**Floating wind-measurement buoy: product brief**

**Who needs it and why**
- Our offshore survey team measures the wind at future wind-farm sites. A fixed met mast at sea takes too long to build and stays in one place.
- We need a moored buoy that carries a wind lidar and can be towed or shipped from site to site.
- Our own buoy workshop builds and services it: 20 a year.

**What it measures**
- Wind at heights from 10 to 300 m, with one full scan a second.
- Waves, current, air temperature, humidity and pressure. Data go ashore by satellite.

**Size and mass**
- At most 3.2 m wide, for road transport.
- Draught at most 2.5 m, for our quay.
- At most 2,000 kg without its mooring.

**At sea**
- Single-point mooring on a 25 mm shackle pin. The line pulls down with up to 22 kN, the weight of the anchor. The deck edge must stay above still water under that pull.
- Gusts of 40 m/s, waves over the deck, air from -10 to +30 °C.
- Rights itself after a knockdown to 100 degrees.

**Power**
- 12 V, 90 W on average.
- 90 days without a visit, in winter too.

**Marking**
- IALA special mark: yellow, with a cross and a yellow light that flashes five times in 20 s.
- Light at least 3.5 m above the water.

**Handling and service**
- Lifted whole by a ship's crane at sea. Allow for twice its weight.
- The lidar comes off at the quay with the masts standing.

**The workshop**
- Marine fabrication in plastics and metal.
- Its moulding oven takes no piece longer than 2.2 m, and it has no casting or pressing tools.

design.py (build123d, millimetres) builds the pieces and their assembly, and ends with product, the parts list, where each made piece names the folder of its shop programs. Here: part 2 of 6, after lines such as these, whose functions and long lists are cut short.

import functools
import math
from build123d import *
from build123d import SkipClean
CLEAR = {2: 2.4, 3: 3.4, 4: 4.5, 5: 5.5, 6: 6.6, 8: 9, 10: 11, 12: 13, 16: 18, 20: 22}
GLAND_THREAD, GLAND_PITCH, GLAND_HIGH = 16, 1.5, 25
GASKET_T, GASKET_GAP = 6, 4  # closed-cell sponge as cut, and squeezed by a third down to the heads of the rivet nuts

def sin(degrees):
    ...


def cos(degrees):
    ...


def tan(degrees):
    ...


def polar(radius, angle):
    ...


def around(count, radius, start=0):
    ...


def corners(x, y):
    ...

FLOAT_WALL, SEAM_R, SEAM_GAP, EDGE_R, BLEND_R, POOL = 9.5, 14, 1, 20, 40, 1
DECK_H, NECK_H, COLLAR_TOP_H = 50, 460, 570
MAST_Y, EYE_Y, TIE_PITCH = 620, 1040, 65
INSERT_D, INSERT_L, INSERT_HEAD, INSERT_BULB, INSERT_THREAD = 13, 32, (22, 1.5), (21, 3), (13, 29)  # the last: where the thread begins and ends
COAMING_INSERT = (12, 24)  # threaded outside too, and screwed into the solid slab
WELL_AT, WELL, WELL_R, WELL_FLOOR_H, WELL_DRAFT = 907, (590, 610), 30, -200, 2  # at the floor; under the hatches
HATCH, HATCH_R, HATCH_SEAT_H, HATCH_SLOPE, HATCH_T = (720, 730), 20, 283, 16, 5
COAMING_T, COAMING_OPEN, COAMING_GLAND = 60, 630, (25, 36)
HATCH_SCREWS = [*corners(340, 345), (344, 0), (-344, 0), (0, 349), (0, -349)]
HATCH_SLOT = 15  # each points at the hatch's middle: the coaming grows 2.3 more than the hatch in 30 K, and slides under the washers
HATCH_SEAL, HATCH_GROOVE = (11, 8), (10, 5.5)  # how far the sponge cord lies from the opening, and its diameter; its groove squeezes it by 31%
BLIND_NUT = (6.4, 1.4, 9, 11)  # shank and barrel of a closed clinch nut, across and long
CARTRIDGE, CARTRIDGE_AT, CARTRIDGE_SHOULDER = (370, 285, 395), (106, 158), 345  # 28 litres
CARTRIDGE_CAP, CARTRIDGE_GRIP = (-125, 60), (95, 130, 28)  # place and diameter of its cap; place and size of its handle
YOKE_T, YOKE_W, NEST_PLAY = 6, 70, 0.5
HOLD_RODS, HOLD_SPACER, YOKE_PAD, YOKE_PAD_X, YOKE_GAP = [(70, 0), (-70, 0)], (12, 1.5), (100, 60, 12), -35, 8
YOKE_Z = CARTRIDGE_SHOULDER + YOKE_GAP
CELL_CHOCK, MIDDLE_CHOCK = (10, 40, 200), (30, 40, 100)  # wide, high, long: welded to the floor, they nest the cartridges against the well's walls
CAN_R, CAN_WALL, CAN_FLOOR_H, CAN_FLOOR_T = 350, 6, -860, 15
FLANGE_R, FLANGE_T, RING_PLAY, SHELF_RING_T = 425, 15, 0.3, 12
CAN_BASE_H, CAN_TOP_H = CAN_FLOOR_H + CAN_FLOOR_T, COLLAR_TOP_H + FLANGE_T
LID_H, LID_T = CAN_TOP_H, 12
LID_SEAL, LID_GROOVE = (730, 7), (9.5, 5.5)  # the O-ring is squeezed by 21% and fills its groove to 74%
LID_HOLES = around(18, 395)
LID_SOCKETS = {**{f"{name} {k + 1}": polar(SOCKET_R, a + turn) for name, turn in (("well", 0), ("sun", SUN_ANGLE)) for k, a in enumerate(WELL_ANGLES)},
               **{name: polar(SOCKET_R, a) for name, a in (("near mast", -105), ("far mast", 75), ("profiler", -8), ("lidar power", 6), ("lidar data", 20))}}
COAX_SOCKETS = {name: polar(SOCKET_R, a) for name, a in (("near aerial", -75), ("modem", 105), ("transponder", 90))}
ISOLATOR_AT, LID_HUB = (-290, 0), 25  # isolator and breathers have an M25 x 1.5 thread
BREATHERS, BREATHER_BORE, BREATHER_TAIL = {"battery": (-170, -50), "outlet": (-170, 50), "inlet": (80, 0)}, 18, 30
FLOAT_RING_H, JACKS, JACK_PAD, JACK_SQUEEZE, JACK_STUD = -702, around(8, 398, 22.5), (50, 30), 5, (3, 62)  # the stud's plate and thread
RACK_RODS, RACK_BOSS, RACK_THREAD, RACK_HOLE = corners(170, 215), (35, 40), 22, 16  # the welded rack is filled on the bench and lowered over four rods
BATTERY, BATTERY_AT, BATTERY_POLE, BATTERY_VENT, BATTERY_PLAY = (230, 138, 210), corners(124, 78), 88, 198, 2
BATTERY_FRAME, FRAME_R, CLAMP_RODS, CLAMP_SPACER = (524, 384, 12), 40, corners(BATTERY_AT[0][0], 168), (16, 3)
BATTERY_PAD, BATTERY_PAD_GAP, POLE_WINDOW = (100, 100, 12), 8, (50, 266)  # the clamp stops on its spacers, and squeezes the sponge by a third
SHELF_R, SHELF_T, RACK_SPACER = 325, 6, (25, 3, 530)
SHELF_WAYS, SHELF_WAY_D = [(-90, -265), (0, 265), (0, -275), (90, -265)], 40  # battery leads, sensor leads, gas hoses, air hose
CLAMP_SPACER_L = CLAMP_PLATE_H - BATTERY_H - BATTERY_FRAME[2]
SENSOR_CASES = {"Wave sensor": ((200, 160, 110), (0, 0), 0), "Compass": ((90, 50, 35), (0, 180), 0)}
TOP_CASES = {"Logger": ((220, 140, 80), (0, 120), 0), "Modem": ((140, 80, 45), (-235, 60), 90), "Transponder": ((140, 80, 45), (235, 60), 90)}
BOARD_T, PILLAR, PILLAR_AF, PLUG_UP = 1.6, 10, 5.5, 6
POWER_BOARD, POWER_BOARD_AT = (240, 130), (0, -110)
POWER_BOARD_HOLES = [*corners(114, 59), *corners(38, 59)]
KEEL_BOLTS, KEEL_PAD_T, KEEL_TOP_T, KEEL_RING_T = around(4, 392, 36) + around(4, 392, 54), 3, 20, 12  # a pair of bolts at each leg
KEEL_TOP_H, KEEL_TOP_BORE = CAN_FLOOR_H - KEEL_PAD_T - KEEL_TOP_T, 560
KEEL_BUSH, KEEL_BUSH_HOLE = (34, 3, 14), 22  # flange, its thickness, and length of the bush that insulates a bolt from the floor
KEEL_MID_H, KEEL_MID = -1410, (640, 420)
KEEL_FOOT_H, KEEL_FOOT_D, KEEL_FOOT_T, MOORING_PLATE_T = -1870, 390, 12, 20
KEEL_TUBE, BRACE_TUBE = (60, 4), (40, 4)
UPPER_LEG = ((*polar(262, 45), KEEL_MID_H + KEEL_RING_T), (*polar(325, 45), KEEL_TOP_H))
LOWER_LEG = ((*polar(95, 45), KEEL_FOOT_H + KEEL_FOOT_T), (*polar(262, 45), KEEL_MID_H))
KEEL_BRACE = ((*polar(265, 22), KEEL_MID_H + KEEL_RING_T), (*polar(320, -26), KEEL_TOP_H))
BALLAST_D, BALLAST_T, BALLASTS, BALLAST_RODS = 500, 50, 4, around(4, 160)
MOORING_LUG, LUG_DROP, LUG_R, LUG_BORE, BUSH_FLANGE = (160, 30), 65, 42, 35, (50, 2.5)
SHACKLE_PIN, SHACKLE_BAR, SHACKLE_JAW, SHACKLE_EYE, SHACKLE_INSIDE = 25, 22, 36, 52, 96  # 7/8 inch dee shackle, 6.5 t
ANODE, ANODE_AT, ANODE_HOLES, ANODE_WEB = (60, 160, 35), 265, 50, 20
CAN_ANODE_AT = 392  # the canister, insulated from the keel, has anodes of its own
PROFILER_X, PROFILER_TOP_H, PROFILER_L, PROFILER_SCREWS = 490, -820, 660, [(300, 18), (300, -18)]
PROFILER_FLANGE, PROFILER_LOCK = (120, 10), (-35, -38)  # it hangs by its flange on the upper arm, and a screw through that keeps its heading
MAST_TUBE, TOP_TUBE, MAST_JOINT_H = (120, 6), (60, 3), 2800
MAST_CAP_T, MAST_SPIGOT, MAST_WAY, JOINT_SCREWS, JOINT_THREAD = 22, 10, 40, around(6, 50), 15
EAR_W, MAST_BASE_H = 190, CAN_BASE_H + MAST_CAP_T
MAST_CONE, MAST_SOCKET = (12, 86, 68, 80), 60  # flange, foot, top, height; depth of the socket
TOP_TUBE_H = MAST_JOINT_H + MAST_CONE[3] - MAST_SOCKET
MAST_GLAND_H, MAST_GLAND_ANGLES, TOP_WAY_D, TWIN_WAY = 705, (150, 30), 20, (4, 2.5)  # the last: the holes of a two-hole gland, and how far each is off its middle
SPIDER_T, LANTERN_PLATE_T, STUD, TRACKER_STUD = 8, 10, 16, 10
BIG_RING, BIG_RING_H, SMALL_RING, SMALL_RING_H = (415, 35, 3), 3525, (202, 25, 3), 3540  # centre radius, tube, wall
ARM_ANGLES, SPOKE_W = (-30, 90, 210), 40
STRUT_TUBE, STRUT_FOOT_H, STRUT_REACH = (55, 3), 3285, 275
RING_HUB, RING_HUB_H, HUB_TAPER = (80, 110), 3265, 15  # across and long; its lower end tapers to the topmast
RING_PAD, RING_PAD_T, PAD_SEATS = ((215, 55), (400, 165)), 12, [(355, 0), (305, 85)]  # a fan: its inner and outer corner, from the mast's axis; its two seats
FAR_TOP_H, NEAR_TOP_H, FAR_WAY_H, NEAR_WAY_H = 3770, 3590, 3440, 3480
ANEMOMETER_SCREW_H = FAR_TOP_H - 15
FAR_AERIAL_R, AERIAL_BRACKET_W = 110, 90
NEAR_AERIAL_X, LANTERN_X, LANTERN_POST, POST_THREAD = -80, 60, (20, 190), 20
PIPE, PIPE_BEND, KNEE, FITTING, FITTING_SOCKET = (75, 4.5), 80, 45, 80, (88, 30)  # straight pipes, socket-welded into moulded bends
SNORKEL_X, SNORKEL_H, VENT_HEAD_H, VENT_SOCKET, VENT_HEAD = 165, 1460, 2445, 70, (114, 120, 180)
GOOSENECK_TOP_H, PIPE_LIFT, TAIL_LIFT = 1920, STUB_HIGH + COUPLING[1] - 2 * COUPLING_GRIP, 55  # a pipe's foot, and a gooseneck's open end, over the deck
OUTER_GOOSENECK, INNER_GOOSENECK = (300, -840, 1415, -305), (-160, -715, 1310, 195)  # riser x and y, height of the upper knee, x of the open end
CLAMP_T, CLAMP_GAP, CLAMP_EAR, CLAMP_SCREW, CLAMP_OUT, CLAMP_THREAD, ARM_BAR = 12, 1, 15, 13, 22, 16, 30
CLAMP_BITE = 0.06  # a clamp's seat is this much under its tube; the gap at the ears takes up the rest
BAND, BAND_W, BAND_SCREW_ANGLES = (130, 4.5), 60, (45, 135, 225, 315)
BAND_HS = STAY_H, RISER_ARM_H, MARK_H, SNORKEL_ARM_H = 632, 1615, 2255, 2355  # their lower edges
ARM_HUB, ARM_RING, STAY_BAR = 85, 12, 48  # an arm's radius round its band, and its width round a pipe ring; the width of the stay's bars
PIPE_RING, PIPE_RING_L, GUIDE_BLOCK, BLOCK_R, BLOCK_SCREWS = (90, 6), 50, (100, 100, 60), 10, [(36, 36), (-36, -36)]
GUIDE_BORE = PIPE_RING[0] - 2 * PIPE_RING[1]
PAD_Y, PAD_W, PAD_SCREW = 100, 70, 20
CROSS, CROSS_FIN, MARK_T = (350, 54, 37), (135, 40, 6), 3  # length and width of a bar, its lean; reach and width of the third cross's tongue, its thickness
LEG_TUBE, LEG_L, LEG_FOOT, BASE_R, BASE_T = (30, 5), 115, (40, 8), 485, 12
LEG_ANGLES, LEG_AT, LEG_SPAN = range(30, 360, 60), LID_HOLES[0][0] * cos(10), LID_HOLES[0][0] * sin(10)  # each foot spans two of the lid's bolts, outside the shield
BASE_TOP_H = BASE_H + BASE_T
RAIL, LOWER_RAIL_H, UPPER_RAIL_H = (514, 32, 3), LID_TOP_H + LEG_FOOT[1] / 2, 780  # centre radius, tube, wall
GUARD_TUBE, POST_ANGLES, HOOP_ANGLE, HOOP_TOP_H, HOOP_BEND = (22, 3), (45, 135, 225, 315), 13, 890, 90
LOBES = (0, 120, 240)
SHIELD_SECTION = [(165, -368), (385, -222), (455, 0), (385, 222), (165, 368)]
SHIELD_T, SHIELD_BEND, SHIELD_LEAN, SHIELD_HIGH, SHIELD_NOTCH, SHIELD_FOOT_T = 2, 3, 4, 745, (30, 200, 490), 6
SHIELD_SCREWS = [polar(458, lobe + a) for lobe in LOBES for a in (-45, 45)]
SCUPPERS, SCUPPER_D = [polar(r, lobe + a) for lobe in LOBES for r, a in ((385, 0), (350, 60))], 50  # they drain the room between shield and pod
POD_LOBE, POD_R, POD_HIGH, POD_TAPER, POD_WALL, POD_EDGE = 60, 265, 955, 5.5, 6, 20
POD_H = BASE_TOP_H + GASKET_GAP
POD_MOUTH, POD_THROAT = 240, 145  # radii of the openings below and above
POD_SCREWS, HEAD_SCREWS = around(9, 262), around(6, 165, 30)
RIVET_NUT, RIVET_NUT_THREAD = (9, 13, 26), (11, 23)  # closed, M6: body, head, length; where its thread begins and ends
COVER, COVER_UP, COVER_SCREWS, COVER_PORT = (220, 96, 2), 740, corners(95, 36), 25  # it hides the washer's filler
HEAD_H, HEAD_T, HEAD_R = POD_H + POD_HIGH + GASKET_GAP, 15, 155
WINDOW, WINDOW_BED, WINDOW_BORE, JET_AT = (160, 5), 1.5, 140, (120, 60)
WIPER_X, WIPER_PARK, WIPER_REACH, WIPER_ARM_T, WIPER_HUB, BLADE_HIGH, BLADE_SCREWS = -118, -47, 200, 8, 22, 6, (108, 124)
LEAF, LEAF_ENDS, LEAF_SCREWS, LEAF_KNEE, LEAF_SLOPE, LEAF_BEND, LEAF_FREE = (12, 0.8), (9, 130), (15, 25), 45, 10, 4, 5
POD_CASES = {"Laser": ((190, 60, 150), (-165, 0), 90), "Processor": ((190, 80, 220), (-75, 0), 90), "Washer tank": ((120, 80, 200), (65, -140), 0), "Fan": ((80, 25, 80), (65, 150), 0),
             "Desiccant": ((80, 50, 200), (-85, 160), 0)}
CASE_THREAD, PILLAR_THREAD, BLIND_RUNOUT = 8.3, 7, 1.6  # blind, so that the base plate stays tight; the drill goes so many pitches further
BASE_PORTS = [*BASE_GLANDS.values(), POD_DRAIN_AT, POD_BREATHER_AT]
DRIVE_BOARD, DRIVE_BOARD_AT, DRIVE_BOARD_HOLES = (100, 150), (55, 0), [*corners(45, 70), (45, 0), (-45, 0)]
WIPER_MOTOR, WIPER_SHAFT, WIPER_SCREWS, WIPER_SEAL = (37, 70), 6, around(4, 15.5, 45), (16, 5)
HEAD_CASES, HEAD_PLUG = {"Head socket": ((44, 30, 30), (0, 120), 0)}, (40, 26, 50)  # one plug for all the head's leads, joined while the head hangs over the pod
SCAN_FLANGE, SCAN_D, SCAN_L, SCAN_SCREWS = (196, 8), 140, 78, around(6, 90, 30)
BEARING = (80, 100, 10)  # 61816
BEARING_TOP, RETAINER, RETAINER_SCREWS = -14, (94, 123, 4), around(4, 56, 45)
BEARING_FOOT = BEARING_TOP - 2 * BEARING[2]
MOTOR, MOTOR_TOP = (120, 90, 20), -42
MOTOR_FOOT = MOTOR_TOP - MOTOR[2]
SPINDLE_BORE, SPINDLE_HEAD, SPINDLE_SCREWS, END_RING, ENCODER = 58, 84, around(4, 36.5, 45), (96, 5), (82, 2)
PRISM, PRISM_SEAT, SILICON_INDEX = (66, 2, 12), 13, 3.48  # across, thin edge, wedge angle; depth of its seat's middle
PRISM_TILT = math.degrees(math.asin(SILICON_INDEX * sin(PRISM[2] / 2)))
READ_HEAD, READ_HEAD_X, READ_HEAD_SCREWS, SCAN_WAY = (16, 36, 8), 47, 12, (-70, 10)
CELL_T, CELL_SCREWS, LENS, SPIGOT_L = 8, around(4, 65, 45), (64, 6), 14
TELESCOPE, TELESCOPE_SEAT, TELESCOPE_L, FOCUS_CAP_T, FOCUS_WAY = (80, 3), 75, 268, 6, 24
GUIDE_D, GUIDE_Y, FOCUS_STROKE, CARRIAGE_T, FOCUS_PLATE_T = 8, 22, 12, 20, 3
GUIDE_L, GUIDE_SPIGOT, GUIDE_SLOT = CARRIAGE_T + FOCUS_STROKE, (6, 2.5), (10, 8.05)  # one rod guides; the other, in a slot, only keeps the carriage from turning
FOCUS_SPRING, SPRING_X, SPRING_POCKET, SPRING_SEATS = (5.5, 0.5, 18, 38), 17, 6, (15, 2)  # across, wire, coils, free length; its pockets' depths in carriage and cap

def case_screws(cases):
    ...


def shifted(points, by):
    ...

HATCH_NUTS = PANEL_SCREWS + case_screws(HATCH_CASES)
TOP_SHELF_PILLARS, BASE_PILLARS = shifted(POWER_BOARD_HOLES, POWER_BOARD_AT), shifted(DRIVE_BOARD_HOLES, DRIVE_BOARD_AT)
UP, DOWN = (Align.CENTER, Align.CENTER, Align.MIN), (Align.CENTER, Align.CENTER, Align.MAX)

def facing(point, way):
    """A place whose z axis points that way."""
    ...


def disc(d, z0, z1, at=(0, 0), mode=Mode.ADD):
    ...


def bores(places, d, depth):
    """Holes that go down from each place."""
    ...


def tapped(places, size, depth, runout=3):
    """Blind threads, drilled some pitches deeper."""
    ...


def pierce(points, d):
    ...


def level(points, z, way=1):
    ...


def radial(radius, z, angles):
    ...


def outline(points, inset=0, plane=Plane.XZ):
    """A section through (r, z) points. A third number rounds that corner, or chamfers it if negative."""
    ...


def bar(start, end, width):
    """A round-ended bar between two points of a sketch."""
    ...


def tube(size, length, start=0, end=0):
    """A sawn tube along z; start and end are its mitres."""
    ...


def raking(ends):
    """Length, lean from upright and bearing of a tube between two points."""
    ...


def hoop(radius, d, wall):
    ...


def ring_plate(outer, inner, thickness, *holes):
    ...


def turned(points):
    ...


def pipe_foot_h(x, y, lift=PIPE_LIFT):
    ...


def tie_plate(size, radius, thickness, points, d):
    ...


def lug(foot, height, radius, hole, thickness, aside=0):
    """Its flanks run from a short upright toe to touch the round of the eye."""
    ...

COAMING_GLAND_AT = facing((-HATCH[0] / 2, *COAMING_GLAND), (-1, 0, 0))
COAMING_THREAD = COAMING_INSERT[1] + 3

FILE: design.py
def hatch_outline(opening=True):
    with BuildSketch() as sketch:
        RectangleRounded(*HATCH, HATCH_R)
        if opening:
            RectangleRounded(COAMING_OPEN, COAMING_OPEN, WELL_R, mode=Mode.SUBTRACT)
    return sketch.sketch


def seal_line(aside=0):
    """The line of the hatch's seal, or one that runs beside it."""
    out = HATCH_SEAL[0] + aside
    with BuildSketch() as sketch:
        RectangleRounded(COAMING_OPEN + 2 * out, COAMING_OPEN + 2 * out, WELL_R + out)
    return sketch.sketch


def make_coaming():
    width, depth = HATCH_GROOVE
    with BuildPart() as part:
        extrude(hatch_outline(), amount=COAMING_T)
        with BuildSketch(Plane.XY.offset(COAMING_T)):
            add(seal_line(width / 2))
            add(seal_line(-width / 2), mode=Mode.SUBTRACT)
        extrude(amount=-depth, mode=Mode.SUBTRACT)
        tapped(level(HATCH_SCREWS, COAMING_T), COAMING_INSERT[0], COAMING_THREAD)
        bores([COAMING_GLAND_AT], GLAND_THREAD, 14)
        bores([COAMING_GLAND_AT], GLAND_THREAD - GLAND_PITCH, 60)
    return part.part


def make_hatch():
    with BuildPart() as part:
        with BuildSketch():
            add(hatch_outline(False))
            for x, y in HATCH_SCREWS:
                with Locations((x, y)):
                    SlotOverall(HATCH_SLOT, CLEAR[8], rotation=math.degrees(math.atan2(y, x)), mode=Mode.SUBTRACT)
            pierce(HATCH_NUTS, BLIND_NUT[0])
        extrude(amount=HATCH_T)
    return part.part


def chock(size):
    """A sawn bar along z; it lies on its face y = 0."""
    with BuildPart() as part:
        Box(*size, align=(Align.CENTER, Align.MIN, Align.CENTER))
    return part.part


def make_cell_chock():
    return chock(CELL_CHOCK)


def make_middle_chock():
    return chock(MIDDLE_CHOCK)


HOLD_SPACER_L = YOKE_Z - INSERT_HEAD[1]


def make_hold_spacer():
    return tube(HOLD_SPACER, HOLD_SPACER_L)


def make_cartridge_yoke():
    """Spans the shoulders of two cartridges, round their caps and handles."""
    (cap_x, cap_d), (grip_x, *grip), y = CARTRIDGE_CAP, CARTRIDGE_GRIP, CARTRIDGE_AT[1]
    with BuildPart() as part:
        with BuildSketch():
            for x, _ in HOLD_RODS:
                bar((x, -y), (x, y), YOKE_W - 20)
            for side in (y, -y):
                bar((cap_x, side), (grip_x + 60, side), YOKE_W)
                with Locations((cap_x, side)):
                    Circle(cap_d / 2 + 15)
            for side in (y, -y):
                pierce([(cap_x, side)], cap_d + NEST_PLAY)
                with Locations((grip_x, side)):
                    Rectangle(grip[0] + 2, grip[1] + NEST_PLAY, mode=Mode.SUBTRACT)
            pierce(HOLD_RODS, CLEAR[8])
        extrude(amount=YOKE_T)
    return part.part


# ================================================================ canister
def make_canister_shell():
    """One of the two rolled halves."""
    with BuildPart() as part:
        with BuildSketch():
            Circle(CAN_R)
            Circle(CAN_R - CAN_WALL, mode=Mode.SUBTRACT)
            split(bisect_by=Plane.YZ)
        extrude(amount=COLLAR_TOP_H - CAN_BASE_H)
    return part.part


MAST_AXES = [(0, -MAST_Y), (0, MAST_Y)]
HEEL_SCREWS = [p for middle in MAST_AXES for p in shifted(JOINT_SCREWS, middle)]


def make_canister_floor():
    """With an ear for each mast."""
    with BuildPart() as part:
        with BuildSketch() as plan:
            Circle(FLANGE_R)
            RectangleRounded(EAR_W, 2 * MAST_Y + EAR_W, 30)
            fillet([v for v in plan.vertices() if abs(abs(v.X) - EAR_W / 2) < 0.01 and abs(v.Y) < FLANGE_R], 60)
            for points, d in ((KEEL_BOLTS, KEEL_BUSH_HOLE), (MAST_AXES, MAST_WAY), (HEEL_SCREWS, CLEAR[6])):
                pierce(points, d)
        extrude(amount=CAN_FLOOR_T)
    return part.part


CAN_ANODE_SCREWS = [(CAN_ANODE_AT, ANODE_HOLES), (CAN_ANODE_AT, -ANODE_HOLES)]


def make_float_ring():
    """One of two halves, which are laid against the shell from the side."""
    with BuildPart() as part:
        add(ring_plate(2 * FLANGE_R, 2 * CAN_R + RING_PLAY, SHELF_RING_T, (JACKS, CLEAR[12]), (CAN_ANODE_SCREWS, 8)))
        split(bisect_by=Plane.YZ.offset(SEAM_GAP))
    return part.part


def make_top_flange():
    return ring_plate(2 * FLANGE_R, 2 * (CAN_R - CAN_WALL), FLANGE_T, (LID_HOLES, 10))


LID_THREADS, LID_HUBS = [*LID_SOCKETS.values(), *COAX_SOCKETS.values()], [ISOLATOR_AT, *BREATHERS.values()]
GROOVE_WALLS = LID_SEAL[0] / 2, LID_SEAL[0] / 2 + LID_GROOVE[0]


def lid_blank():
    return ring_plate(2 * FLANGE_R, 0, LID_T, (LID_HOLES, CLEAR[10]), (LID_THREADS, GLAND_THREAD), (LID_HUBS, LID_HUB))


def make_lid():
    with BuildPart() as part:
        add(lid_blank())
        with BuildSketch():
            Circle(GROOVE_WALLS[1])
            Circle(GROOVE_WALLS[0], mode=Mode.SUBTRACT)
        extrude(amount=LID_GROOVE[1], mode=Mode.SUBTRACT)
    return part.part


def make_rack_boss():
    with BuildPart() as part:
        disc(RACK_BOSS[0], 0, RACK_BOSS[1])
        tapped([Pos(0, 0, RACK_BOSS[1])], 12, RACK_THREAD)
    return part.part


def rack_plate(holes):
    return ring_plate(2 * SHELF_R, 0, SHELF_T, (RACK_RODS, RACK_HOLE), *holes)


def battery_plate(thickness, windows):
    with BuildPart() as part:
        with BuildSketch():
            RectangleRounded(*BATTERY_FRAME[:2], FRAME_R)
            pierce(CLAMP_RODS, CLEAR[8])
            for at, size, radius in windows:
                with Locations(at):
                    RectangleRounded(*size, radius, mode=Mode.SUBTRACT)
        extrude(amount=thickness)
    return part.part


def make_battery_tray():
    return rack_plate([(CLAMP_RODS, CLEAR[8]), (SHELF_WAYS[3:], SHELF_WAY_D)])


def make_battery_frame():
    """Of plastic, so that it neither chafes the cases nor minds acid."""
    return battery_plate(BATTERY_FRAME[2], [(middle, (BATTERY[0] + 2 * BATTERY_PLAY, BATTERY[1] + 2 * BATTERY_PLAY), 4) for middle in BATTERY_AT])


def make_battery_clamp():
    x, (wide, long) = BATTERY_AT[0][0], POLE_WINDOW
    return battery_plate(SHELF_T, [((0, 0), (2 * (x - BATTERY_POLE) + wide, long), 15), *[((way * (x + BATTERY_POLE), 0), POLE_WINDOW, 15) for way in (1, -1)]])


def make_clamp_spacer():
    return tube(CLAMP_SPACER, CLAMP_SPACER_L)


def make_sensor_shelf():
    return rack_plate([(SHELF_WAYS, SHELF_WAY_D), (case_screws(SENSOR_CASES), 5)])


def make_top_shelf():
    return rack_plate([(SHELF_WAYS, SHELF_WAY_D), (case_screws(TOP_CASES), 5), (TOP_SHELF_PILLARS, 3)])


def make_rack_spacer():
    return tube(RACK_SPACER[:2], RACK_SPACER[2])


def make_power_board():
    return tie_plate(POWER_BOARD, 3, BOARD_T, POWER_BOARD_HOLES, 3.2)


# ================================================================ keel
ANODE_PLACES = [Rot(0, 0, a) * Pos(ANODE_AT, 0) for a in (90, 180, 270)]
ANODE_SCREWS = [tuple((place * Pos(0, way * ANODE_HOLES)).position)[:2] for place in ANODE_PLACES for way in (1, -1)]


def make_keel_pad():
    """Keeps the stainless keel off the aluminium floor."""
    return ring_plate(2 * FLANGE_R, KEEL_TOP_BORE, KEEL_PAD_T, (KEEL_BOLTS, CLEAR[16]), (PROFILER_SCREWS, CLEAR[8]))


def make_keel_top_ring():
    return ring_plate(2 * FLANGE_R, KEEL_TOP_BORE, KEEL_TOP_T, (KEEL_BOLTS, CLEAR[16]), (PROFILER_SCREWS, 8))


def make_keel_mid_ring():
    return ring_plate(*KEEL_MID, KEEL_RING_T, (PROFILER_SCREWS + ANODE_SCREWS, 8))


def keel_tube(size, ends):
    length, lean, _ = raking(ends)
    return tube(size, length, lean, lean)


def make_upper_leg():
    return keel_tube(KEEL_TUBE, UPPER_LEG)


def make_lower_leg():
    return keel_tube(KEEL_TUBE, LOWER_LEG)


def make_keel_brace():
    return keel_tube(BRACE_TUBE, KEEL_BRACE)


def make_ballast_plate():
    return ring_plate(KEEL_FOOT_D, 0, KEEL_FOOT_T, (BALLAST_RODS, CLEAR[20]))


def make_mooring_plate():
    return ring_plate(KEEL_FOOT_D, 0, MOORING_PLATE_T, (BALLAST_RODS, CLEAR[20]))


def make_ballast():
    return ring_plate(BALLAST_D, 0, BALLAST_T, (BALLAST_RODS, CLEAR[20]))


def make_mooring_lug():
    return lug(MOORING_LUG[0], LUG_DROP, LUG_R, LUG_BORE, MOORING_LUG[1])


def make_lug_bush():
    """One is pressed in from each side; the shackle's jaws keep them captive."""
    inner, outer, (across, flange), length = SHACKLE_PIN / 2 + 0.1, LUG_BORE / 2 + 0.025, BUSH_FLANGE, MOORING_LUG[1] / 2 - 0.5
    return turned([(inner, -flange, -0.5), (across / 2, -flange, -0.5), (across / 2, 0), (outer, 0), (outer, length, -1), (inner, length, -0.5)])


# ================================================================ clamps
def clamp_screws(y):
    """The two screws of the profiler's clamp, with their heads at y."""
    return [facing((side * (PIPE[0] / 2 + CLAMP_SCREW), y, CLAMP_T / 2), (0, 1, 0)) for side in (1, -1)]


ARM_THREADS, CAP_HOLES = clamp_screws(PROFILER_X - CLAMP_GAP), clamp_screws(CLAMP_GAP + CLAMP_EAR)
ARM_LOCK = [(-PROFILER_LOCK[1], PROFILER_X + PROFILER_LOCK[0])]


def make_profiler_arm():
    """Arms, caps and screws are of the keel's steel, and under its anodes."""
    d, root = PIPE[0], PROFILER_SCREWS[0][0]
    with BuildPart() as part:
        with BuildSketch():
            with Locations((0, PROFILER_X - CLAMP_GAP)):
                RectangleRounded(d + 2 * CLAMP_OUT, d / 2 + 12, 4, align=(Align.CENTER, Align.MAX))
            bar((0, root + 12), (0, PROFILER_X - 55), 76)
            pierce([(0, PROFILER_X)], d - CLAMP_BITE)
            pierce([(y, x) for x, y in PROFILER_SCREWS], CLEAR[8])
            pierce(ARM_LOCK, 6)
        extrude(amount=CLAMP_T)
        tapped(ARM_THREADS, 6, CLAMP_THREAD)
    return part.part


def make_profiler_cap():
    d = PIPE[0]
    with BuildPart() as part:
        with BuildSketch():
            Circle(d / 2 + 7)
            split(bisect_by=Plane.XZ.offset(-CLAMP_GAP), keep=Keep.BOTTOM)
            with Locations((0, CLAMP_GAP + CLAMP_EAR / 2)):
                RectangleRounded(d + 2 * CLAMP_OUT, CLAMP_EAR, 2)
            Circle((d - CLAMP_BITE) / 2, mode=Mode.SUBTRACT)
        extrude(amount=CLAMP_T)
        bores(CAP_HOLES, CLEAR[6], CLAMP_EAR)
    return part.part


BAND_HOLES = radial(BAND[0] / 2, BAND_W / 2, BAND_SCREW_ANGLES)


@functools.cache
def make_mast_band():
    with BuildPart() as part:
        add(tube(BAND, BAND_W))
        bores(BAND_HOLES, CLEAR[8], BAND[1] + 1)
    return part.part


def gooseneck_legs(neck):
    """Riser and return leg, from the near mast's axis."""
    x, y, _, end = neck
    return [(x, y + MAST_Y), (end, y - 2 * PIPE_BEND + MAST_Y)]


SNORKELS = [(SNORKEL_X, 0), (-SNORKEL_X, 0)]
(OUTER_RISER, OUTER_TAIL), (INNER_RISER, INNER_TAIL) = gooseneck_legs(OUTER_GOOSENECK), gooseneck_legs(INNER_GOOSENECK)
RISER_RINGS = [*SNORKELS, OUTER_RISER, INNER_RISER]
STAY_BLOCKS = {OUTER_RISER: -1, OUTER_TAIL: -1, INNER_RISER: 1, INNER_TAIL: 1}  # the outer blocks hang under the stay, and the inner ones stand on it
STAY_THREADS = [p for middle in STAY_BLOCKS for p in shifted(BLOCK_SCREWS, middle)]
BAND_SEAT = BAND[0] + RING_PLAY


def ring_arm(rings):
    """Joins pipe rings to a band. Where two rings stand close, their holes run together."""
    with BuildPart() as part:
        with BuildSketch():
            Circle(ARM_HUB)
            for middle in rings:
                bar((0, 0), middle, ARM_BAR)
            with Locations(*rings):
                Circle(PIPE_RING[0] / 2 + ARM_RING)
            pierce([(0, 0)], BAND_SEAT)
            pierce(rings, PIPE_RING[0] + RING_PLAY)
            if INNER_RISER in rings:
                pierce([(Vector(SNORKELS[1]) + Vector(INNER_RISER)) / 2], ARM_BAR)
        extrude(amount=CLAMP_T)
    return part.part


def make_snorkel_arm():
    return ring_arm(SNORKELS)


def make_riser_arm():
    """Guides the snorkels, and both goosenecks near their tops."""
    return ring_arm(RISER_RINGS)


def make_pipe_ring():
    return tube(PIPE_RING, PIPE_RING_L)


def make_pipe_stay():
    """Carries the blocks of the goosenecks' four legs."""
    with BuildPart() as part:
        with BuildSketch():
            Circle(ARM_HUB)
            split(bisect_by=Plane.XZ)
            for start, end in (((0, 0), INNER_RISER), (INNER_RISER, OUTER_TAIL), ((0, 0), INNER_TAIL), (INNER_TAIL, OUTER_RISER)):
                bar(start, end, STAY_BAR)
            with Locations(*STAY_BLOCKS):
                RectangleRounded(*GUIDE_BLOCK[:2], BLOCK_R)
            pierce([(0, 0)], BAND_SEAT)
            pierce(STAY_BLOCKS, GUIDE_BORE + 2)
            pierce(STAY_THREADS, 8)
        extrude(amount=CLAMP_T)
    return part.part


def make_guide_block():
    with BuildPart() as part:
        with BuildSketch():
            RectangleRounded(*GUIDE_BLOCK[:2], BLOCK_R)
            pierce([(0, 0)], GUIDE_BORE)
            pierce(BLOCK_SCREWS, CLEAR[8])
        extrude(amount=GUIDE_BLOCK[2])
    return part.part


PAD_THREADS = [facing((side * PAD_SCREW, -PAD_Y, CLAMP_T / 2), (0, -1, 0)) for side in (1, -1)]


def make_band_pad():
    """A mark or a radar reflector is screwed to its edge."""
    with BuildPart() as part:
        with BuildSketch():
            RectangleRounded(PAD_W, PAD_Y, 4, align=(Align.CENTER, Align.MAX))
            pierce([(0, 0)], BAND_SEAT)
        extrude(amount=CLAMP_T)
        tapped(PAD_THREADS, 6, CLAMP_THREAD)
    return part.part


# ================================================================ masts
MAST_L = MAST_JOINT_H - MAST_CAP_T - MAST_BASE_H
MAST_GLANDS = radial(MAST_TUBE[0] / 2, MAST_GLAND_H - MAST_BASE_H, MAST_GLAND_ANGLES)
MAST_THREADS = [place for h in BAND_HS for place in radial(MAST_TUBE[0] / 2, h + BAND_W / 2 - MAST_BASE_H, BAND_SCREW_ANGLES)]


def make_lower_mast():
    with BuildPart() as part:
        add(tube(MAST_TUBE, MAST_L))
        bores(MAST_GLANDS, GLAND_THREAD, 10)
        bores(MAST_THREADS, 8, 10)
    return part.part


def make_mast_plug():
    """One is welded into each end of a lower mast."""
    outer, spigot = MAST_TUBE[0] / 2, MAST_TUBE[0] / 2 - MAST_TUBE[1] - 0.2
    with BuildPart() as part:
        revolve(outline([(MAST_WAY / 2, -MAST_SPIGOT, -1), (spigot, -MAST_SPIGOT, -1), (spigot, 0), (outer, 0), (outer, MAST_CAP_T, -0.5), (MAST_WAY / 2, MAST_CAP_T, -1)]))
        tapped(level(JOINT_SCREWS, MAST_CAP_T), 6, JOINT_THREAD)
    return part.part


def make_mast_cone():
    flange, foot, top, high = MAST_CONE
    outer, socket = MAST_TUBE[0] / 2, TOP_TUBE[0] / 2 + 0.15
    with BuildPart() as part:
        revolve(outline([(MAST_WAY / 2, 0, -1), (outer, 0, -0.5), (outer, flange, -0.5), (foot / 2, flange), (top / 2, high), (socket, high, -0.5),
                         (socket, high - MAST_SOCKET), (MAST_WAY / 2, high - MAST_SOCKET)]))
        bores(level(JOINT_SCREWS, flange), CLEAR[6], flange)
    return part.part


FAR_WAY_AT, NEAR_WAY_AT = radial(TOP_TUBE[0] / 2, FAR_WAY_H - TOP_TUBE_H, [ARM_ANGLES[0] + 60])[0], radial(TOP_TUBE[0] / 2, NEAR_WAY_H - TOP_TUBE_H, [180])[0]
ANEMOMETER_SCREWS = radial(TOP_TUBE[0] / 2, ANEMOMETER_SCREW_H - TOP_TUBE_H, ARM_ANGLES)


def make_far_topmast():
    with BuildPart() as part:
        add(tube(TOP_TUBE, FAR_TOP_H - TOP_TUBE_H))
        bores([FAR_WAY_AT], TOP_WAY_D, 10)
        bores(ANEMOMETER_SCREWS, CLEAR[5], 6)
    return part.part


def make_near_topmast():
    with BuildPart() as part:
        add(tube(TOP_TUBE, NEAR_TOP_H - TOP_TUBE_H))
        bores([NEAR_WAY_AT], TOP_WAY_D, 10)
    return part.part


def make_small_spider():
    """The flat spokes inside the small ring."""
    reach = SMALL_RING[0] - (SMALL_RING[1] + RING_PLAY) / 2
    with BuildPart() as part:
        with BuildSketch():
            Circle(TOP_TUBE[0] / 2 + 20)
            for end in around(4, reach, 45):
                bar((0, 0), end, SPOKE_W)
            Circle(reach, mode=Mode.INTERSECT)
            pierce([(0, 0)], TOP_TUBE[0] + RING_PLAY)
        extrude(amount=SPIDER_T)
    return part.part


def make_ring_pad():
    """Joins a strut to the big ring, and seats two sensors; about the mast's axis."""
    (x0, y0), (x1, y1) = RING_PAD
    with BuildPart() as part:
        with BuildSketch() as plan:
            Polygon((x0, -y0), (x1, -y1), (x1, y1), (x0, y0), align=None)
            fillet(plan.vertices().group_by(Axis.X)[0], 30)
            Circle(BIG_RING[0] - (BIG_RING[1] + RING_PLAY) / 2, mode=Mode.INTERSECT)
            pierce(PAD_SEATS, STUD + 1)
        extrude(amount=RING_PAD_T)
    return part.part


def make_ring_hub():
    (across, length), bore = RING_HUB, (TOP_TUBE[0] + RING_PLAY) / 2
    return turned([(bore, 0, -0.5), (bore + 4, 0), (across / 2, HUB_TAPER), (across / 2, length, -4), (bore, length, -0.5)])


def make_aerial_bracket():
    with BuildPart() as part:
        with BuildSketch():
            bar((0, 0), (FAR_AERIAL_R, 0), AERIAL_BRACKET_W)
            pierce([(0, 0)], TOP_TUBE[0] + RING_PLAY)
            pierce([(FAR_AERIAL_R, 0)], STUD + 1)
        extrude(amount=SPIDER_T)
    return part.part


def make_big_ring():
    return hoop(*BIG_RING)


def make_small_ring():
    return hoop(*SMALL_RING)


STRUT = ((0, 0, STRUT_FOOT_H), (STRUT_REACH, 0, BIG_RING_H - RING_PAD_T / 2))


def make_ring_strut():
    """Notched to the hub below, mitred to its pad above."""
    length, lean, _ = raking(STRUT)
    with BuildPart() as part:
        add(tube(STRUT_TUBE, length, 0, lean))
        with Locations(Rot(0, -lean, 0)):
            Cylinder(RING_HUB[0] / 2, 300, mode=Mode.SUBTRACT)
    return part.part


def make_lantern_plate():
    with BuildPart() as part:
        with BuildSketch():
            bar((NEAR_AERIAL_X, 0), (LANTERN_X - 25, 0), 84)
            pierce([(NEAR_AERIAL_X, 0)], STUD + 1)
            pierce([(0, 0)], TRACKER_STUD)
            pierce([(LANTERN_X, 0)], CLEAR[8])
        extrude(amount=LANTERN_PLATE_T)
    return part.part


def rod_ends(length):
    return [Pos(0, 0, length), Rot(180, 0, 0)]


def make_lantern_post():
    d, length = LANTERN_POST
    with BuildPart() as part:
        disc(d, 0, length)
        tapped(rod_ends(length), 8, POST_THREAD)
    return part.part


def make_snorkel():
    return tube(PIPE, VENT_HEAD_H + VENT_SOCKET - SNORKEL_H)


SNORKEL_FOOT_H = pipe_foot_h(SNORKEL_X, MAST_Y)
KNEE_CUT = PIPE_BEND * tan(KNEE / 2)  # from a knee's corner to the end of each pipe


def make_snorkel_foot():
    return tube(PIPE, SNORKEL_H - SNORKEL_FOOT_H)


def gooseneck_pipes(neck):
    """Lengths of the riser, the drop behind the return bend, the diagonal across the mast, and the tail."""
    x, y, knee, end = neck
    across = abs(end - x)
    return (GOOSENECK_TOP_H - pipe_foot_h(x, y), GOOSENECK_TOP_H - knee - KNEE_CUT, across / sin(KNEE) - 2 * KNEE_CUT,
            knee - across / tan(KNEE) - KNEE_CUT - pipe_foot_h(end, y - 2 * PIPE_BEND, TAIL_LIFT))


OUTER_PIPES, INNER_PIPES = gooseneck_pipes(OUTER_GOOSENECK), gooseneck_pipes(INNER_GOOSENECK)


def make_outer_gooseneck():
    return tube(PIPE, OUTER_PIPES[0])


def make_outer_drop():
    return tube(PIPE, OUTER_PIPES[1])


def make_outer_diagonal():
    return tube(PIPE, OUTER_PIPES[2])


def make_outer_tail():
    return tube(PIPE, OUTER_PIPES[3])


def make_inner_gooseneck():
    return tube(PIPE, INNER_PIPES[0])


def make_inner_drop():
    return tube(PIPE, INNER_PIPES[1])


def make_inner_diagonal():
    return tube(PIPE, INNER_PIPES[2])


def make_inner_tail():
    return tube(PIPE, INNER_PIPES[3])


MARK_HOLES = [(PAD_SCREW, 0), (-PAD_SCREW, 0)]


def make_cross_mark():
    with BuildPart() as part:
        with BuildSketch():
            for lean in (CROSS[2], -CROSS[2]):
                RectangleRounded(CROSS[1], CROSS[0], 8, rotation=lean)
            pierce(MARK_HOLES, CLEAR[6])
        extrude(amount=MARK_T)
    return part.part


def make_cross_fin():
    """The third cross; its tongue is welded square to the middle of the near one."""
    reach, tongue, thick = CROSS_FIN
    with BuildPart() as part:
        with BuildSketch():
            for lean in (CROSS[2], -CROSS[2]):
                RectangleRounded(CROSS[1], CROSS[0], 8, rotation=lean)
            Rectangle(reach, tongue, align=(Align.MIN, Align.CENTER))
        extrude(amount=thick / 2, both=True)
    return part.part


# ================================================================ lidar: stand, shield and pod
def make_stand_leg():
    return tube(LEG_TUBE, LEG_L)


def make_stand_foot():
    """About the lid's middle; its tongue carries the lower rail."""
    ends = [(LEG_AT, LEG_SPAN), (LEG_AT, -LEG_SPAN)]
    with BuildPart() as part:
        with BuildSketch():
            bar(*ends, LEG_FOOT[0])
            bar((LEG_AT, 0), (RAIL[0], 0), LEG_FOOT[0] - 5)
            Circle(RAIL[0] - (RAIL[1] + RING_PLAY) / 2, mode=Mode.INTERSECT)
            pierce(ends, CLEAR[10])
        extrude(amount=LEG_FOOT[1])
    return part.part


BASE_THREADS = [(level(case_screws(POD_CASES), BASE_T), 5, CASE_THREAD), (level(BASE_PILLARS, BASE_T), 3, PILLAR_THREAD)]


def make_base_plate():
    """Also the heat sink of laser and processor."""
    with BuildPart() as part:
        add(ring_plate(2 * BASE_R, 0, BASE_T, (SCUPPERS, SCUPPER_D), (POD_SCREWS, CLEAR[6]), (SHIELD_SCREWS, 6), (BASE_PORTS, GLAND_THREAD)))
        for places, size, depth in BASE_THREADS:
            tapped(places, size, depth, BLIND_RUNOUT)
    return part.part


POSTS = [polar(RAIL[0], a) for a in POST_ANGLES]
HOOP_X, HOOP_Y = polar(RAIL[0], HOOP_ANGLE)
POST_L, HOOP_LEG = UPPER_RAIL_H - LOWER_RAIL_H, HOOP_TOP_H - HOOP_BEND - LOWER_RAIL_H
# place and depth of each hole: a post or a hoop ends in the middle of a rail, and the hoops pass through the upper one
LOWER_RAIL_HOLES = [(place, RAIL[1] / 2) for place in level(POSTS + corners(HOOP_X, HOOP_Y), RAIL[1] / 2)]
UPPER_RAIL_HOLES = [(place, RAIL[1] / 2) for place in level(POSTS, -RAIL[1] / 2, -1)] + [(place, RAIL[1]) for place in level(corners(HOOP_X, HOOP_Y), RAIL[1] / 2)]

def guard_rail(holes):
    radius, d, wall = RAIL
    with SkipClean(), BuildPart() as part:
        with BuildSketch(*[Plane.XZ.rotated((0, 0, quarter)) for quarter in range(0, 360, 90)]):
            with Locations((radius, 0)):
                Circle(d / 2)
                Circle(d / 2 - wall, mode=Mode.SUBTRACT)
        revolve(revolution_arc=90)
        for place, depth in holes:
            bores([place * Pos(0, 0, 1)], GUARD_TUBE[0], depth + 1)
    return part.part


def make_lower_rail():
    return guard_rail(LOWER_RAIL_HOLES)


def make_upper_rail():
    return guard_rail(UPPER_RAIL_HOLES)


def make_guard_post():
    return tube(GUARD_TUBE, POST_L)


def make_guard_hoop():
    """It stands on z = 0, and spans y."""
    d, wall = GUARD_TUBE
    with BuildPart() as part:
        with BuildLine(Plane.YZ):
            FilletPolyline((-HOOP_Y, 0), (-HOOP_Y, HOOP_LEG + HOOP_BEND), (HOOP_Y, HOOP_LEG + HOOP_BEND), (HOOP_Y, 0), radius=HOOP_BEND)
        with BuildSketch():
            with Locations((0, -HOOP_Y)):
                Circle(d / 2)
                Circle(d / 2 - wall, mode=Mode.SUBTRACT)
        sweep()
    return part.part


SHIELD_PLANE = Plane(origin=(0, 0, 0), x_dir=(cos(SHIELD_LEAN), 0, sin(SHIELD_LEAN)), z_dir=(-sin(SHIELD_LEAN), 0, cos(SHIELD_LEAN)))


def shield_corner(point, z):
    """Where a corner of the leaning panel lies at a height over its foot."""
    return point[0] / cos(SHIELD_LEAN) - z * tan(SHIELD_LEAN), point[1]


def make_shield_panel():
    """Four facets round one lobe of the pod; the two outer ones are notched."""
    inside = SHIELD_BEND + SHIELD_T
    with BuildPart() as part:
        wall = [SHIELD_SECTION[0], *[(*p, inside) for p in SHIELD_SECTION[1:-1]], SHIELD_SECTION[-1], (-100, 368), (-100, -368)]
        extrude(outline(wall, 0, SHIELD_PLANE.offset(-80)), amount=SHIELD_HIGH + 160, dir=SHIELD_PLANE.z_dir)
        extrude(outline(wall, SHIELD_T, SHIELD_PLANE.offset(-80)), amount=SHIELD_HIGH + 160, dir=SHIELD_PLANE.z_dir, mode=Mode.SUBTRACT)
        split(bisect_by=Plane.XY)
        split(bisect_by=Plane.XY.offset(SHIELD_HIGH), keep=Keep.BOTTOM)
        for side, bend, edge in ((1, SHIELD_SECTION[-2], SHIELD_SECTION[-1]), (-1, SHIELD_SECTION[1], SHIELD_SECTION[0])):
            seam = Vector(sin(60), -side * cos(60), 0)
            split(bisect_by=Plane(origin=seam * 0.05, z_dir=seam))
            origin = SHIELD_PLANE.from_local_coords((*bend, 0))
            along = (SHIELD_PLANE.from_local_coords((*edge, 0)) - origin).normalized()
            facet = Plane(origin=origin, x_dir=along, z_dir=along.cross(SHIELD_PLANE.z_dir))
            near, far, low = SHIELD_NOTCH
            extrude(outline([(near, SHIELD_HIGH - 20), (far, low), (far + 60, low), (far + 60, SHIELD_HIGH + 20), (near, SHIELD_HIGH + 20)], 0, facet), amount=10, both=True, mode=Mode.SUBTRACT)
    return part.part


def pod_outline(radius):
    """The pod's three-lobed section."""
    with BuildSketch() as sketch:
        RegularPolygon(POD_LOBE, 3)
        offset(amount=radius)
    return sketch.sketch


SHIELD_H = BASE_TOP_H + SHIELD_FOOT_T


def make_shield_roof():
    gap = POD_R - (SHIELD_H + SHIELD_HIGH - POD_H) * tan(POD_TAPER) + 6
    top = [shield_corner(p, SHIELD_HIGH) for p in SHIELD_SECTION[1:-1]]
    with BuildPart() as part:
        with BuildSketch():
            Polygon((0, -60), *top, (0, 60), align=None)
            add(pod_outline(gap), mode=Mode.SUBTRACT)
        extrude(amount=SHIELD_T)
    return part.part


def make_shield_foot():
    inner = [polar(r, lobe + a) for lobe in LOBES for r, a in ((385, -60), (428, -30), (438, 0), (428, 30))]
    with BuildPart() as part:
        with BuildSketch():
            Circle(BASE_R - 8)
            Polygon(*inner, align=None, mode=Mode.SUBTRACT)
            pierce(SHIELD_SCREWS, CLEAR[6])
        extrude(amount=SHIELD_FOOT_T)
    return part.part


@functools.cache
def pod_body(inset=0):
    radius = POD_R - inset / cos(POD_TAPER) - inset * tan(POD_TAPER)
    with BuildPart() as part:
        extrude(Pos(0, 0, inset) * pod_outline(radius), amount=POD_HIGH - 2 * inset, taper=POD_TAPER)
        fillet(part.edges().group_by(Axis.Z)[-1], POD_EDGE - inset)
        fillet(part.edges().group_by(Axis.Z)[0], 12 - inset)
    return part.part


COVER_AT = Pos(-POD_LOBE / 2 - POD_R + COVER_UP * tan(POD_TAPER), 0, COVER_UP) * Rot(0, POD_TAPER - 90, 0)
POD_NUTS = [*level(POD_SCREWS, 0, -1), *level(HEAD_SCREWS, POD_HIGH), *[COVER_AT * Pos(x, y) for x, y in COVER_SCREWS]]


def make_pod():
    with BuildPart() as part:
        add(pod_body())
        add(pod_body(POD_WALL), mode=Mode.SUBTRACT)
        disc(2 * POD_MOUTH, 0, POD_WALL + 2, mode=Mode.SUBTRACT)
        disc(2 * POD_THROAT, POD_HIGH - POD_WALL - 2, POD_HIGH, mode=Mode.SUBTRACT)
        bores(POD_NUTS, RIVET_NUT[0], POD_WALL + 2)
        bores([COVER_AT], COVER_PORT, POD_WALL + 2)
    return part.part


def make_service_cover():
    return tie_plate(COVER[:2], 14, COVER[2], COVER_SCREWS, CLEAR[6])


def pod_gasket(radius, opening, holes):
    with BuildPart() as part:
        with BuildSketch():
            add(pod_outline(radius))
            Circle(opening, mode=Mode.SUBTRACT)
            pierce(holes, RIVET_NUT[1] + 1)
        extrude(amount=GASKET_T)
    return part.part


def make_pod_gasket():
    return pod_gasket(POD_R - 10, POD_MOUTH, POD_SCREWS)


def make_head_gasket():
    return pod_gasket(HEAD_R, POD_THROAT, HEAD_SCREWS)


def make_drive_board():
    return tie_plate(DRIVE_BOARD, 3, BOARD_T, DRIVE_BOARD_HOLES, 3.2)


# ================================================================ lidar: optical head. Its z = 0 is the underside of the head plate
WIPER_HOLES = shifted(WIPER_SCREWS, (WIPER_X, 0))
WIPER_SINK, SCAN_THREAD, WINDOW_SEAT = (8, 5), 9.5, (WINDOW[0] + 2 * WINDOW_BED, WINDOW[1] + WINDOW_BED)
HEAD_THREADS = level(SCAN_SCREWS + case_screws(HEAD_CASES), 0, -1)


def make_head_plate():
    with BuildPart() as part:
        extrude(pod_outline(HEAD_R), amount=HEAD_T)
        disc(WINDOW_BORE, 0, HEAD_T, mode=Mode.SUBTRACT)
        bores([Pos(0, 0, HEAD_T)], *WINDOW_SEAT)
        bores(level(HEAD_SCREWS, HEAD_T), CLEAR[6], HEAD_T)
        bores([Pos(*JET_AT, HEAD_T)], 6, HEAD_T)
        bores([Pos(WIPER_X, 0, HEAD_T)], WIPER_SHAFT + 1, HEAD_T)
        bores([Pos(WIPER_X, 0, HEAD_T)], *WIPER_SEAL)  # seat of a 6 x 16 x 5 shaft seal
        bores(level(WIPER_HOLES, HEAD_T), CLEAR[3], HEAD_T)
        bores(level(WIPER_HOLES, HEAD_T), *WIPER_SINK)
        tapped(HEAD_THREADS, 5, SCAN_THREAD)
    return part.part


WIPER_SET_SCREW = facing((-WIPER_HUB / 2, 0, WIPER_ARM_T / 2), (-1, 0, 0))


def make_wiper_arm():
    with BuildPart() as part:
        with BuildSketch():
            Circle(WIPER_HUB / 2)
            bar((0, 0), (LEAF_SCREWS[1], 0), LEAF[0])
            Circle(WIPER_SHAFT / 2, mode=Mode.SUBTRACT)
            pierce([(x, 0) for x in LEAF_SCREWS], 3)
        extrude(amount=WIPER_ARM_T)
        bores([WIPER_SET_SCREW], 4, WIPER_HUB / 2)
    return part.part


LEAF_HEEL = LEAF_KNEE + WIPER_ARM_T / tan(LEAF_SLOPE)


def make_wiper_leaf():
    """It steps down from the top of the arm to the back of the blade."""
    (width, t), (root, tip), high, r = LEAF, LEAF_ENDS, WIPER_ARM_T, LEAF_BEND
    lead = t * tan(LEAF_SLOPE / 2)
    with BuildPart() as part:
        extrude(outline([(root, high), (LEAF_KNEE, high, r), (LEAF_HEEL, 0, r + t), (tip, 0), (tip, t), (LEAF_HEEL + lead, t, r), (LEAF_KNEE + lead, high + t, r + t), (root, high + t)]),
                amount=width / 2, both=True)
        bores(level([(x, 0) for x in LEAF_SCREWS + BLADE_SCREWS], high + t), CLEAR[3], high + t)
    return part.part


SCAN_WAY_AT = radial(SCAN_D / 2, SCAN_WAY[0], [0])[0]
HOUSING_THREAD, SEAT_PLAY, JOURNAL_FIT = 10, 0.01, 0.005  # on the radius: the outer rings slide in and are clamped, the inner ones are pressed on


def make_scanner_housing():
    seat, stator, mouth = BEARING[1] / 2 + SEAT_PLAY, MOTOR[0] / 2 + 0.03, RETAINER[1] / 2 + 0.5
    with BuildPart() as part:
        revolve(outline([(mouth, 0, -0.5), (mouth, BEARING_TOP), (seat, BEARING_TOP, -0.5), (seat, BEARING_FOOT), (seat - 2.5, BEARING_FOOT),  # seat of two 61816, 100 H7
                         (seat - 2.5, MOTOR_TOP + 2), (stator - 3, MOTOR_TOP + 2), (stator - 3, MOTOR_TOP), (stator, MOTOR_TOP), (stator, -SCAN_L, -0.5),
                         (SCAN_D / 2, -SCAN_L, -0.5), (SCAN_D / 2, -SCAN_FLANGE[1]), (SCAN_FLANGE[0] / 2, -SCAN_FLANGE[1], -0.5), (SCAN_FLANGE[0] / 2, 0, -0.5)]))
        bores(level(SCAN_SCREWS, 0), CLEAR[5], SCAN_FLANGE[1])
        tapped(level(RETAINER_SCREWS, BEARING_TOP), 4, HOUSING_THREAD)
        tapped(level(CELL_SCREWS, -SCAN_L, -1), 4, HOUSING_THREAD)
        bores([SCAN_WAY_AT], SCAN_WAY[1], 14)
    return part.part


def make_bearing_retainer():
    return ring_plate(RETAINER[1], RETAINER[0], RETAINER[2], (RETAINER_SCREWS, CLEAR[4]))


SPINDLE_END, SPINDLE_THREAD = MOTOR_FOOT + 0.2, 8


PRISM_AT, PRISM_POCKET = Pos(0, 0, -PRISM_SEAT) * Rot(0, PRISM_TILT, 0), PRISM[0] + 0.1


def spindle_blank():
    bore, journal = SPINDLE_BORE / 2, BEARING[0] / 2 + JOURNAL_FIT
    return turned([(bore, SPINDLE_END, -0.5), (journal - 0.04, SPINDLE_END, -0.5), (journal - 0.04, BEARING_FOOT - 1), (journal, BEARING_FOOT),  # 80 k5
                   (journal, BEARING_TOP), (SPINDLE_HEAD / 2, BEARING_TOP), (SPINDLE_HEAD / 2, 0, -0.3), (bore, 0, -0.3)])


def make_spindle():
    with BuildPart() as part:
        add(spindle_blank())
        with Locations(PRISM_AT):
            Cylinder(PRISM_POCKET / 2, PRISM[0], align=UP, mode=Mode.SUBTRACT)
        tapped(level(SPINDLE_SCREWS, SPINDLE_END, -1), 3, SPINDLE_THREAD)
    return part.part


def make_rotor_spacer():
    inner, outer, high = BEARING[0] / 2 + 0.02, SPINDLE_HEAD / 2, BEARING_FOOT - MOTOR_TOP
    return turned([(inner, 0, -0.3), (outer, 0, -0.3), (outer, high, -0.3), (inner, high, -0.3)])


def make_end_ring():
    """Draws rotor, spacer and bearings up against the spindle's head, and carries the encoder ring."""
    bore, outer, pilot = SPINDLE_BORE / 2, END_RING[0] / 2, ENCODER[0] / 2 - 0.03
    with BuildPart() as part:
        revolve(outline([(bore, 0, -0.3), (bore, -END_RING[1] - ENCODER[1], -0.3), (pilot, -END_RING[1] - ENCODER[1], -0.3), (pilot, -END_RING[1]),
                         (outer, -END_RING[1]), (outer, -1), (MOTOR[1] / 2 - 1, -1), (MOTOR[1] / 2 - 1, 0)]))
        bores(level(SPINDLE_SCREWS, 0), CLEAR[3], END_RING[1] + ENCODER[1])
    return part.part


SPIGOT_R = TELESCOPE_SEAT / 2 - 0.04
SPIGOT_ANGLES = (0, 120, 240)
READ_HEAD_HOLES = [(READ_HEAD_X, READ_HEAD_SCREWS), (READ_HEAD_X, -READ_HEAD_SCREWS)]
CELL_SPIGOT_HOLES, CAP_SPIGOT_HOLES = radial(SPIGOT_R, -SPIGOT_L / 2, SPIGOT_ANGLES), radial(SPIGOT_R, FOCUS_CAP_T + SPIGOT_L / 2, SPIGOT_ANGLES)
TELESCOPE_HOLES = [place for z in (SPIGOT_L / 2, TELESCOPE_L - SPIGOT_L / 2) for place in radial(TELESCOPE[0] / 2, z, SPIGOT_ANGLES)]
TUBE_SENSOR_AT = radial(TELESCOPE[0] / 2, TELESCOPE_L / 2, [90])[0]


def make_lens_cell():
    clear, seat = LENS[0] / 2 - 2, LENS[0] / 2 + 0.05
    with BuildPart() as part:
        revolve(outline([(clear, -SPIGOT_L, -0.5), (SPIGOT_R, -SPIGOT_L, -0.5), (SPIGOT_R, 0), (SCAN_D / 2, 0, -0.5), (SCAN_D / 2, CELL_T, -0.5),
                         (seat, CELL_T, -0.5), (seat, CELL_T - LENS[1]), (clear, CELL_T - LENS[1])]))
        bores(level(CELL_SCREWS, CELL_T), CLEAR[4], CELL_T)
        bores(level(READ_HEAD_HOLES, CELL_T), 3, CELL_T)
        bores(CELL_SPIGOT_HOLES, 4, 10)
    return part.part


def make_telescope_tube():
    with BuildPart() as part:
        add(tube(TELESCOPE, TELESCOPE_L))
        bores(rod_ends(TELESCOPE_L), TELESCOPE_SEAT, SPIGOT_L + 1)
        chamfer([e for e in part.edges().filter_by(GeomType.CIRCLE) if abs(e.radius - TELESCOPE_SEAT / 2) < 0.01 and abs(e.arc_center.Z - TELESCOPE_L / 2) > TELESCOPE_L / 2 - 0.01], 0.5)
        bores(TELESCOPE_HOLES, CLEAR[4], 6)
        bores([TUBE_SENSOR_AT], 4, 6)
    return part.part


GUIDES, CAP_POCKET = [(0, GUIDE_Y), (0, -GUIDE_Y)], Pos(SPRING_X, 0) * Rot(180, 0, 0)


def make_focus_cap():
    room, top = LENS[0] / 2 - 2, FOCUS_CAP_T + SPIGOT_L
    with BuildPart() as part:
        revolve(outline([(FOCUS_WAY / 2, 0, -0.5), (TELESCOPE[0] / 2, 0, -0.5), (TELESCOPE[0] / 2, FOCUS_CAP_T), (SPIGOT_R, FOCUS_CAP_T), (SPIGOT_R, top, -0.5),
                         (room, top, -0.5), (room, FOCUS_CAP_T), (FOCUS_WAY / 2, FOCUS_CAP_T)]))
        bores(level(GUIDES, FOCUS_CAP_T), GUIDE_SPIGOT[0], FOCUS_CAP_T)
        bores(CAP_SPIGOT_HOLES, 4, 10)
        bores([CAP_POCKET], SPRING_POCKET, SPRING_SEATS[1])
    return part.part


GUIDE_THREAD, GUIDE_PLAY, GUIDE_ROD_L = 12, 0.05, GUIDE_L + 2 * GUIDE_SPIGOT[1]
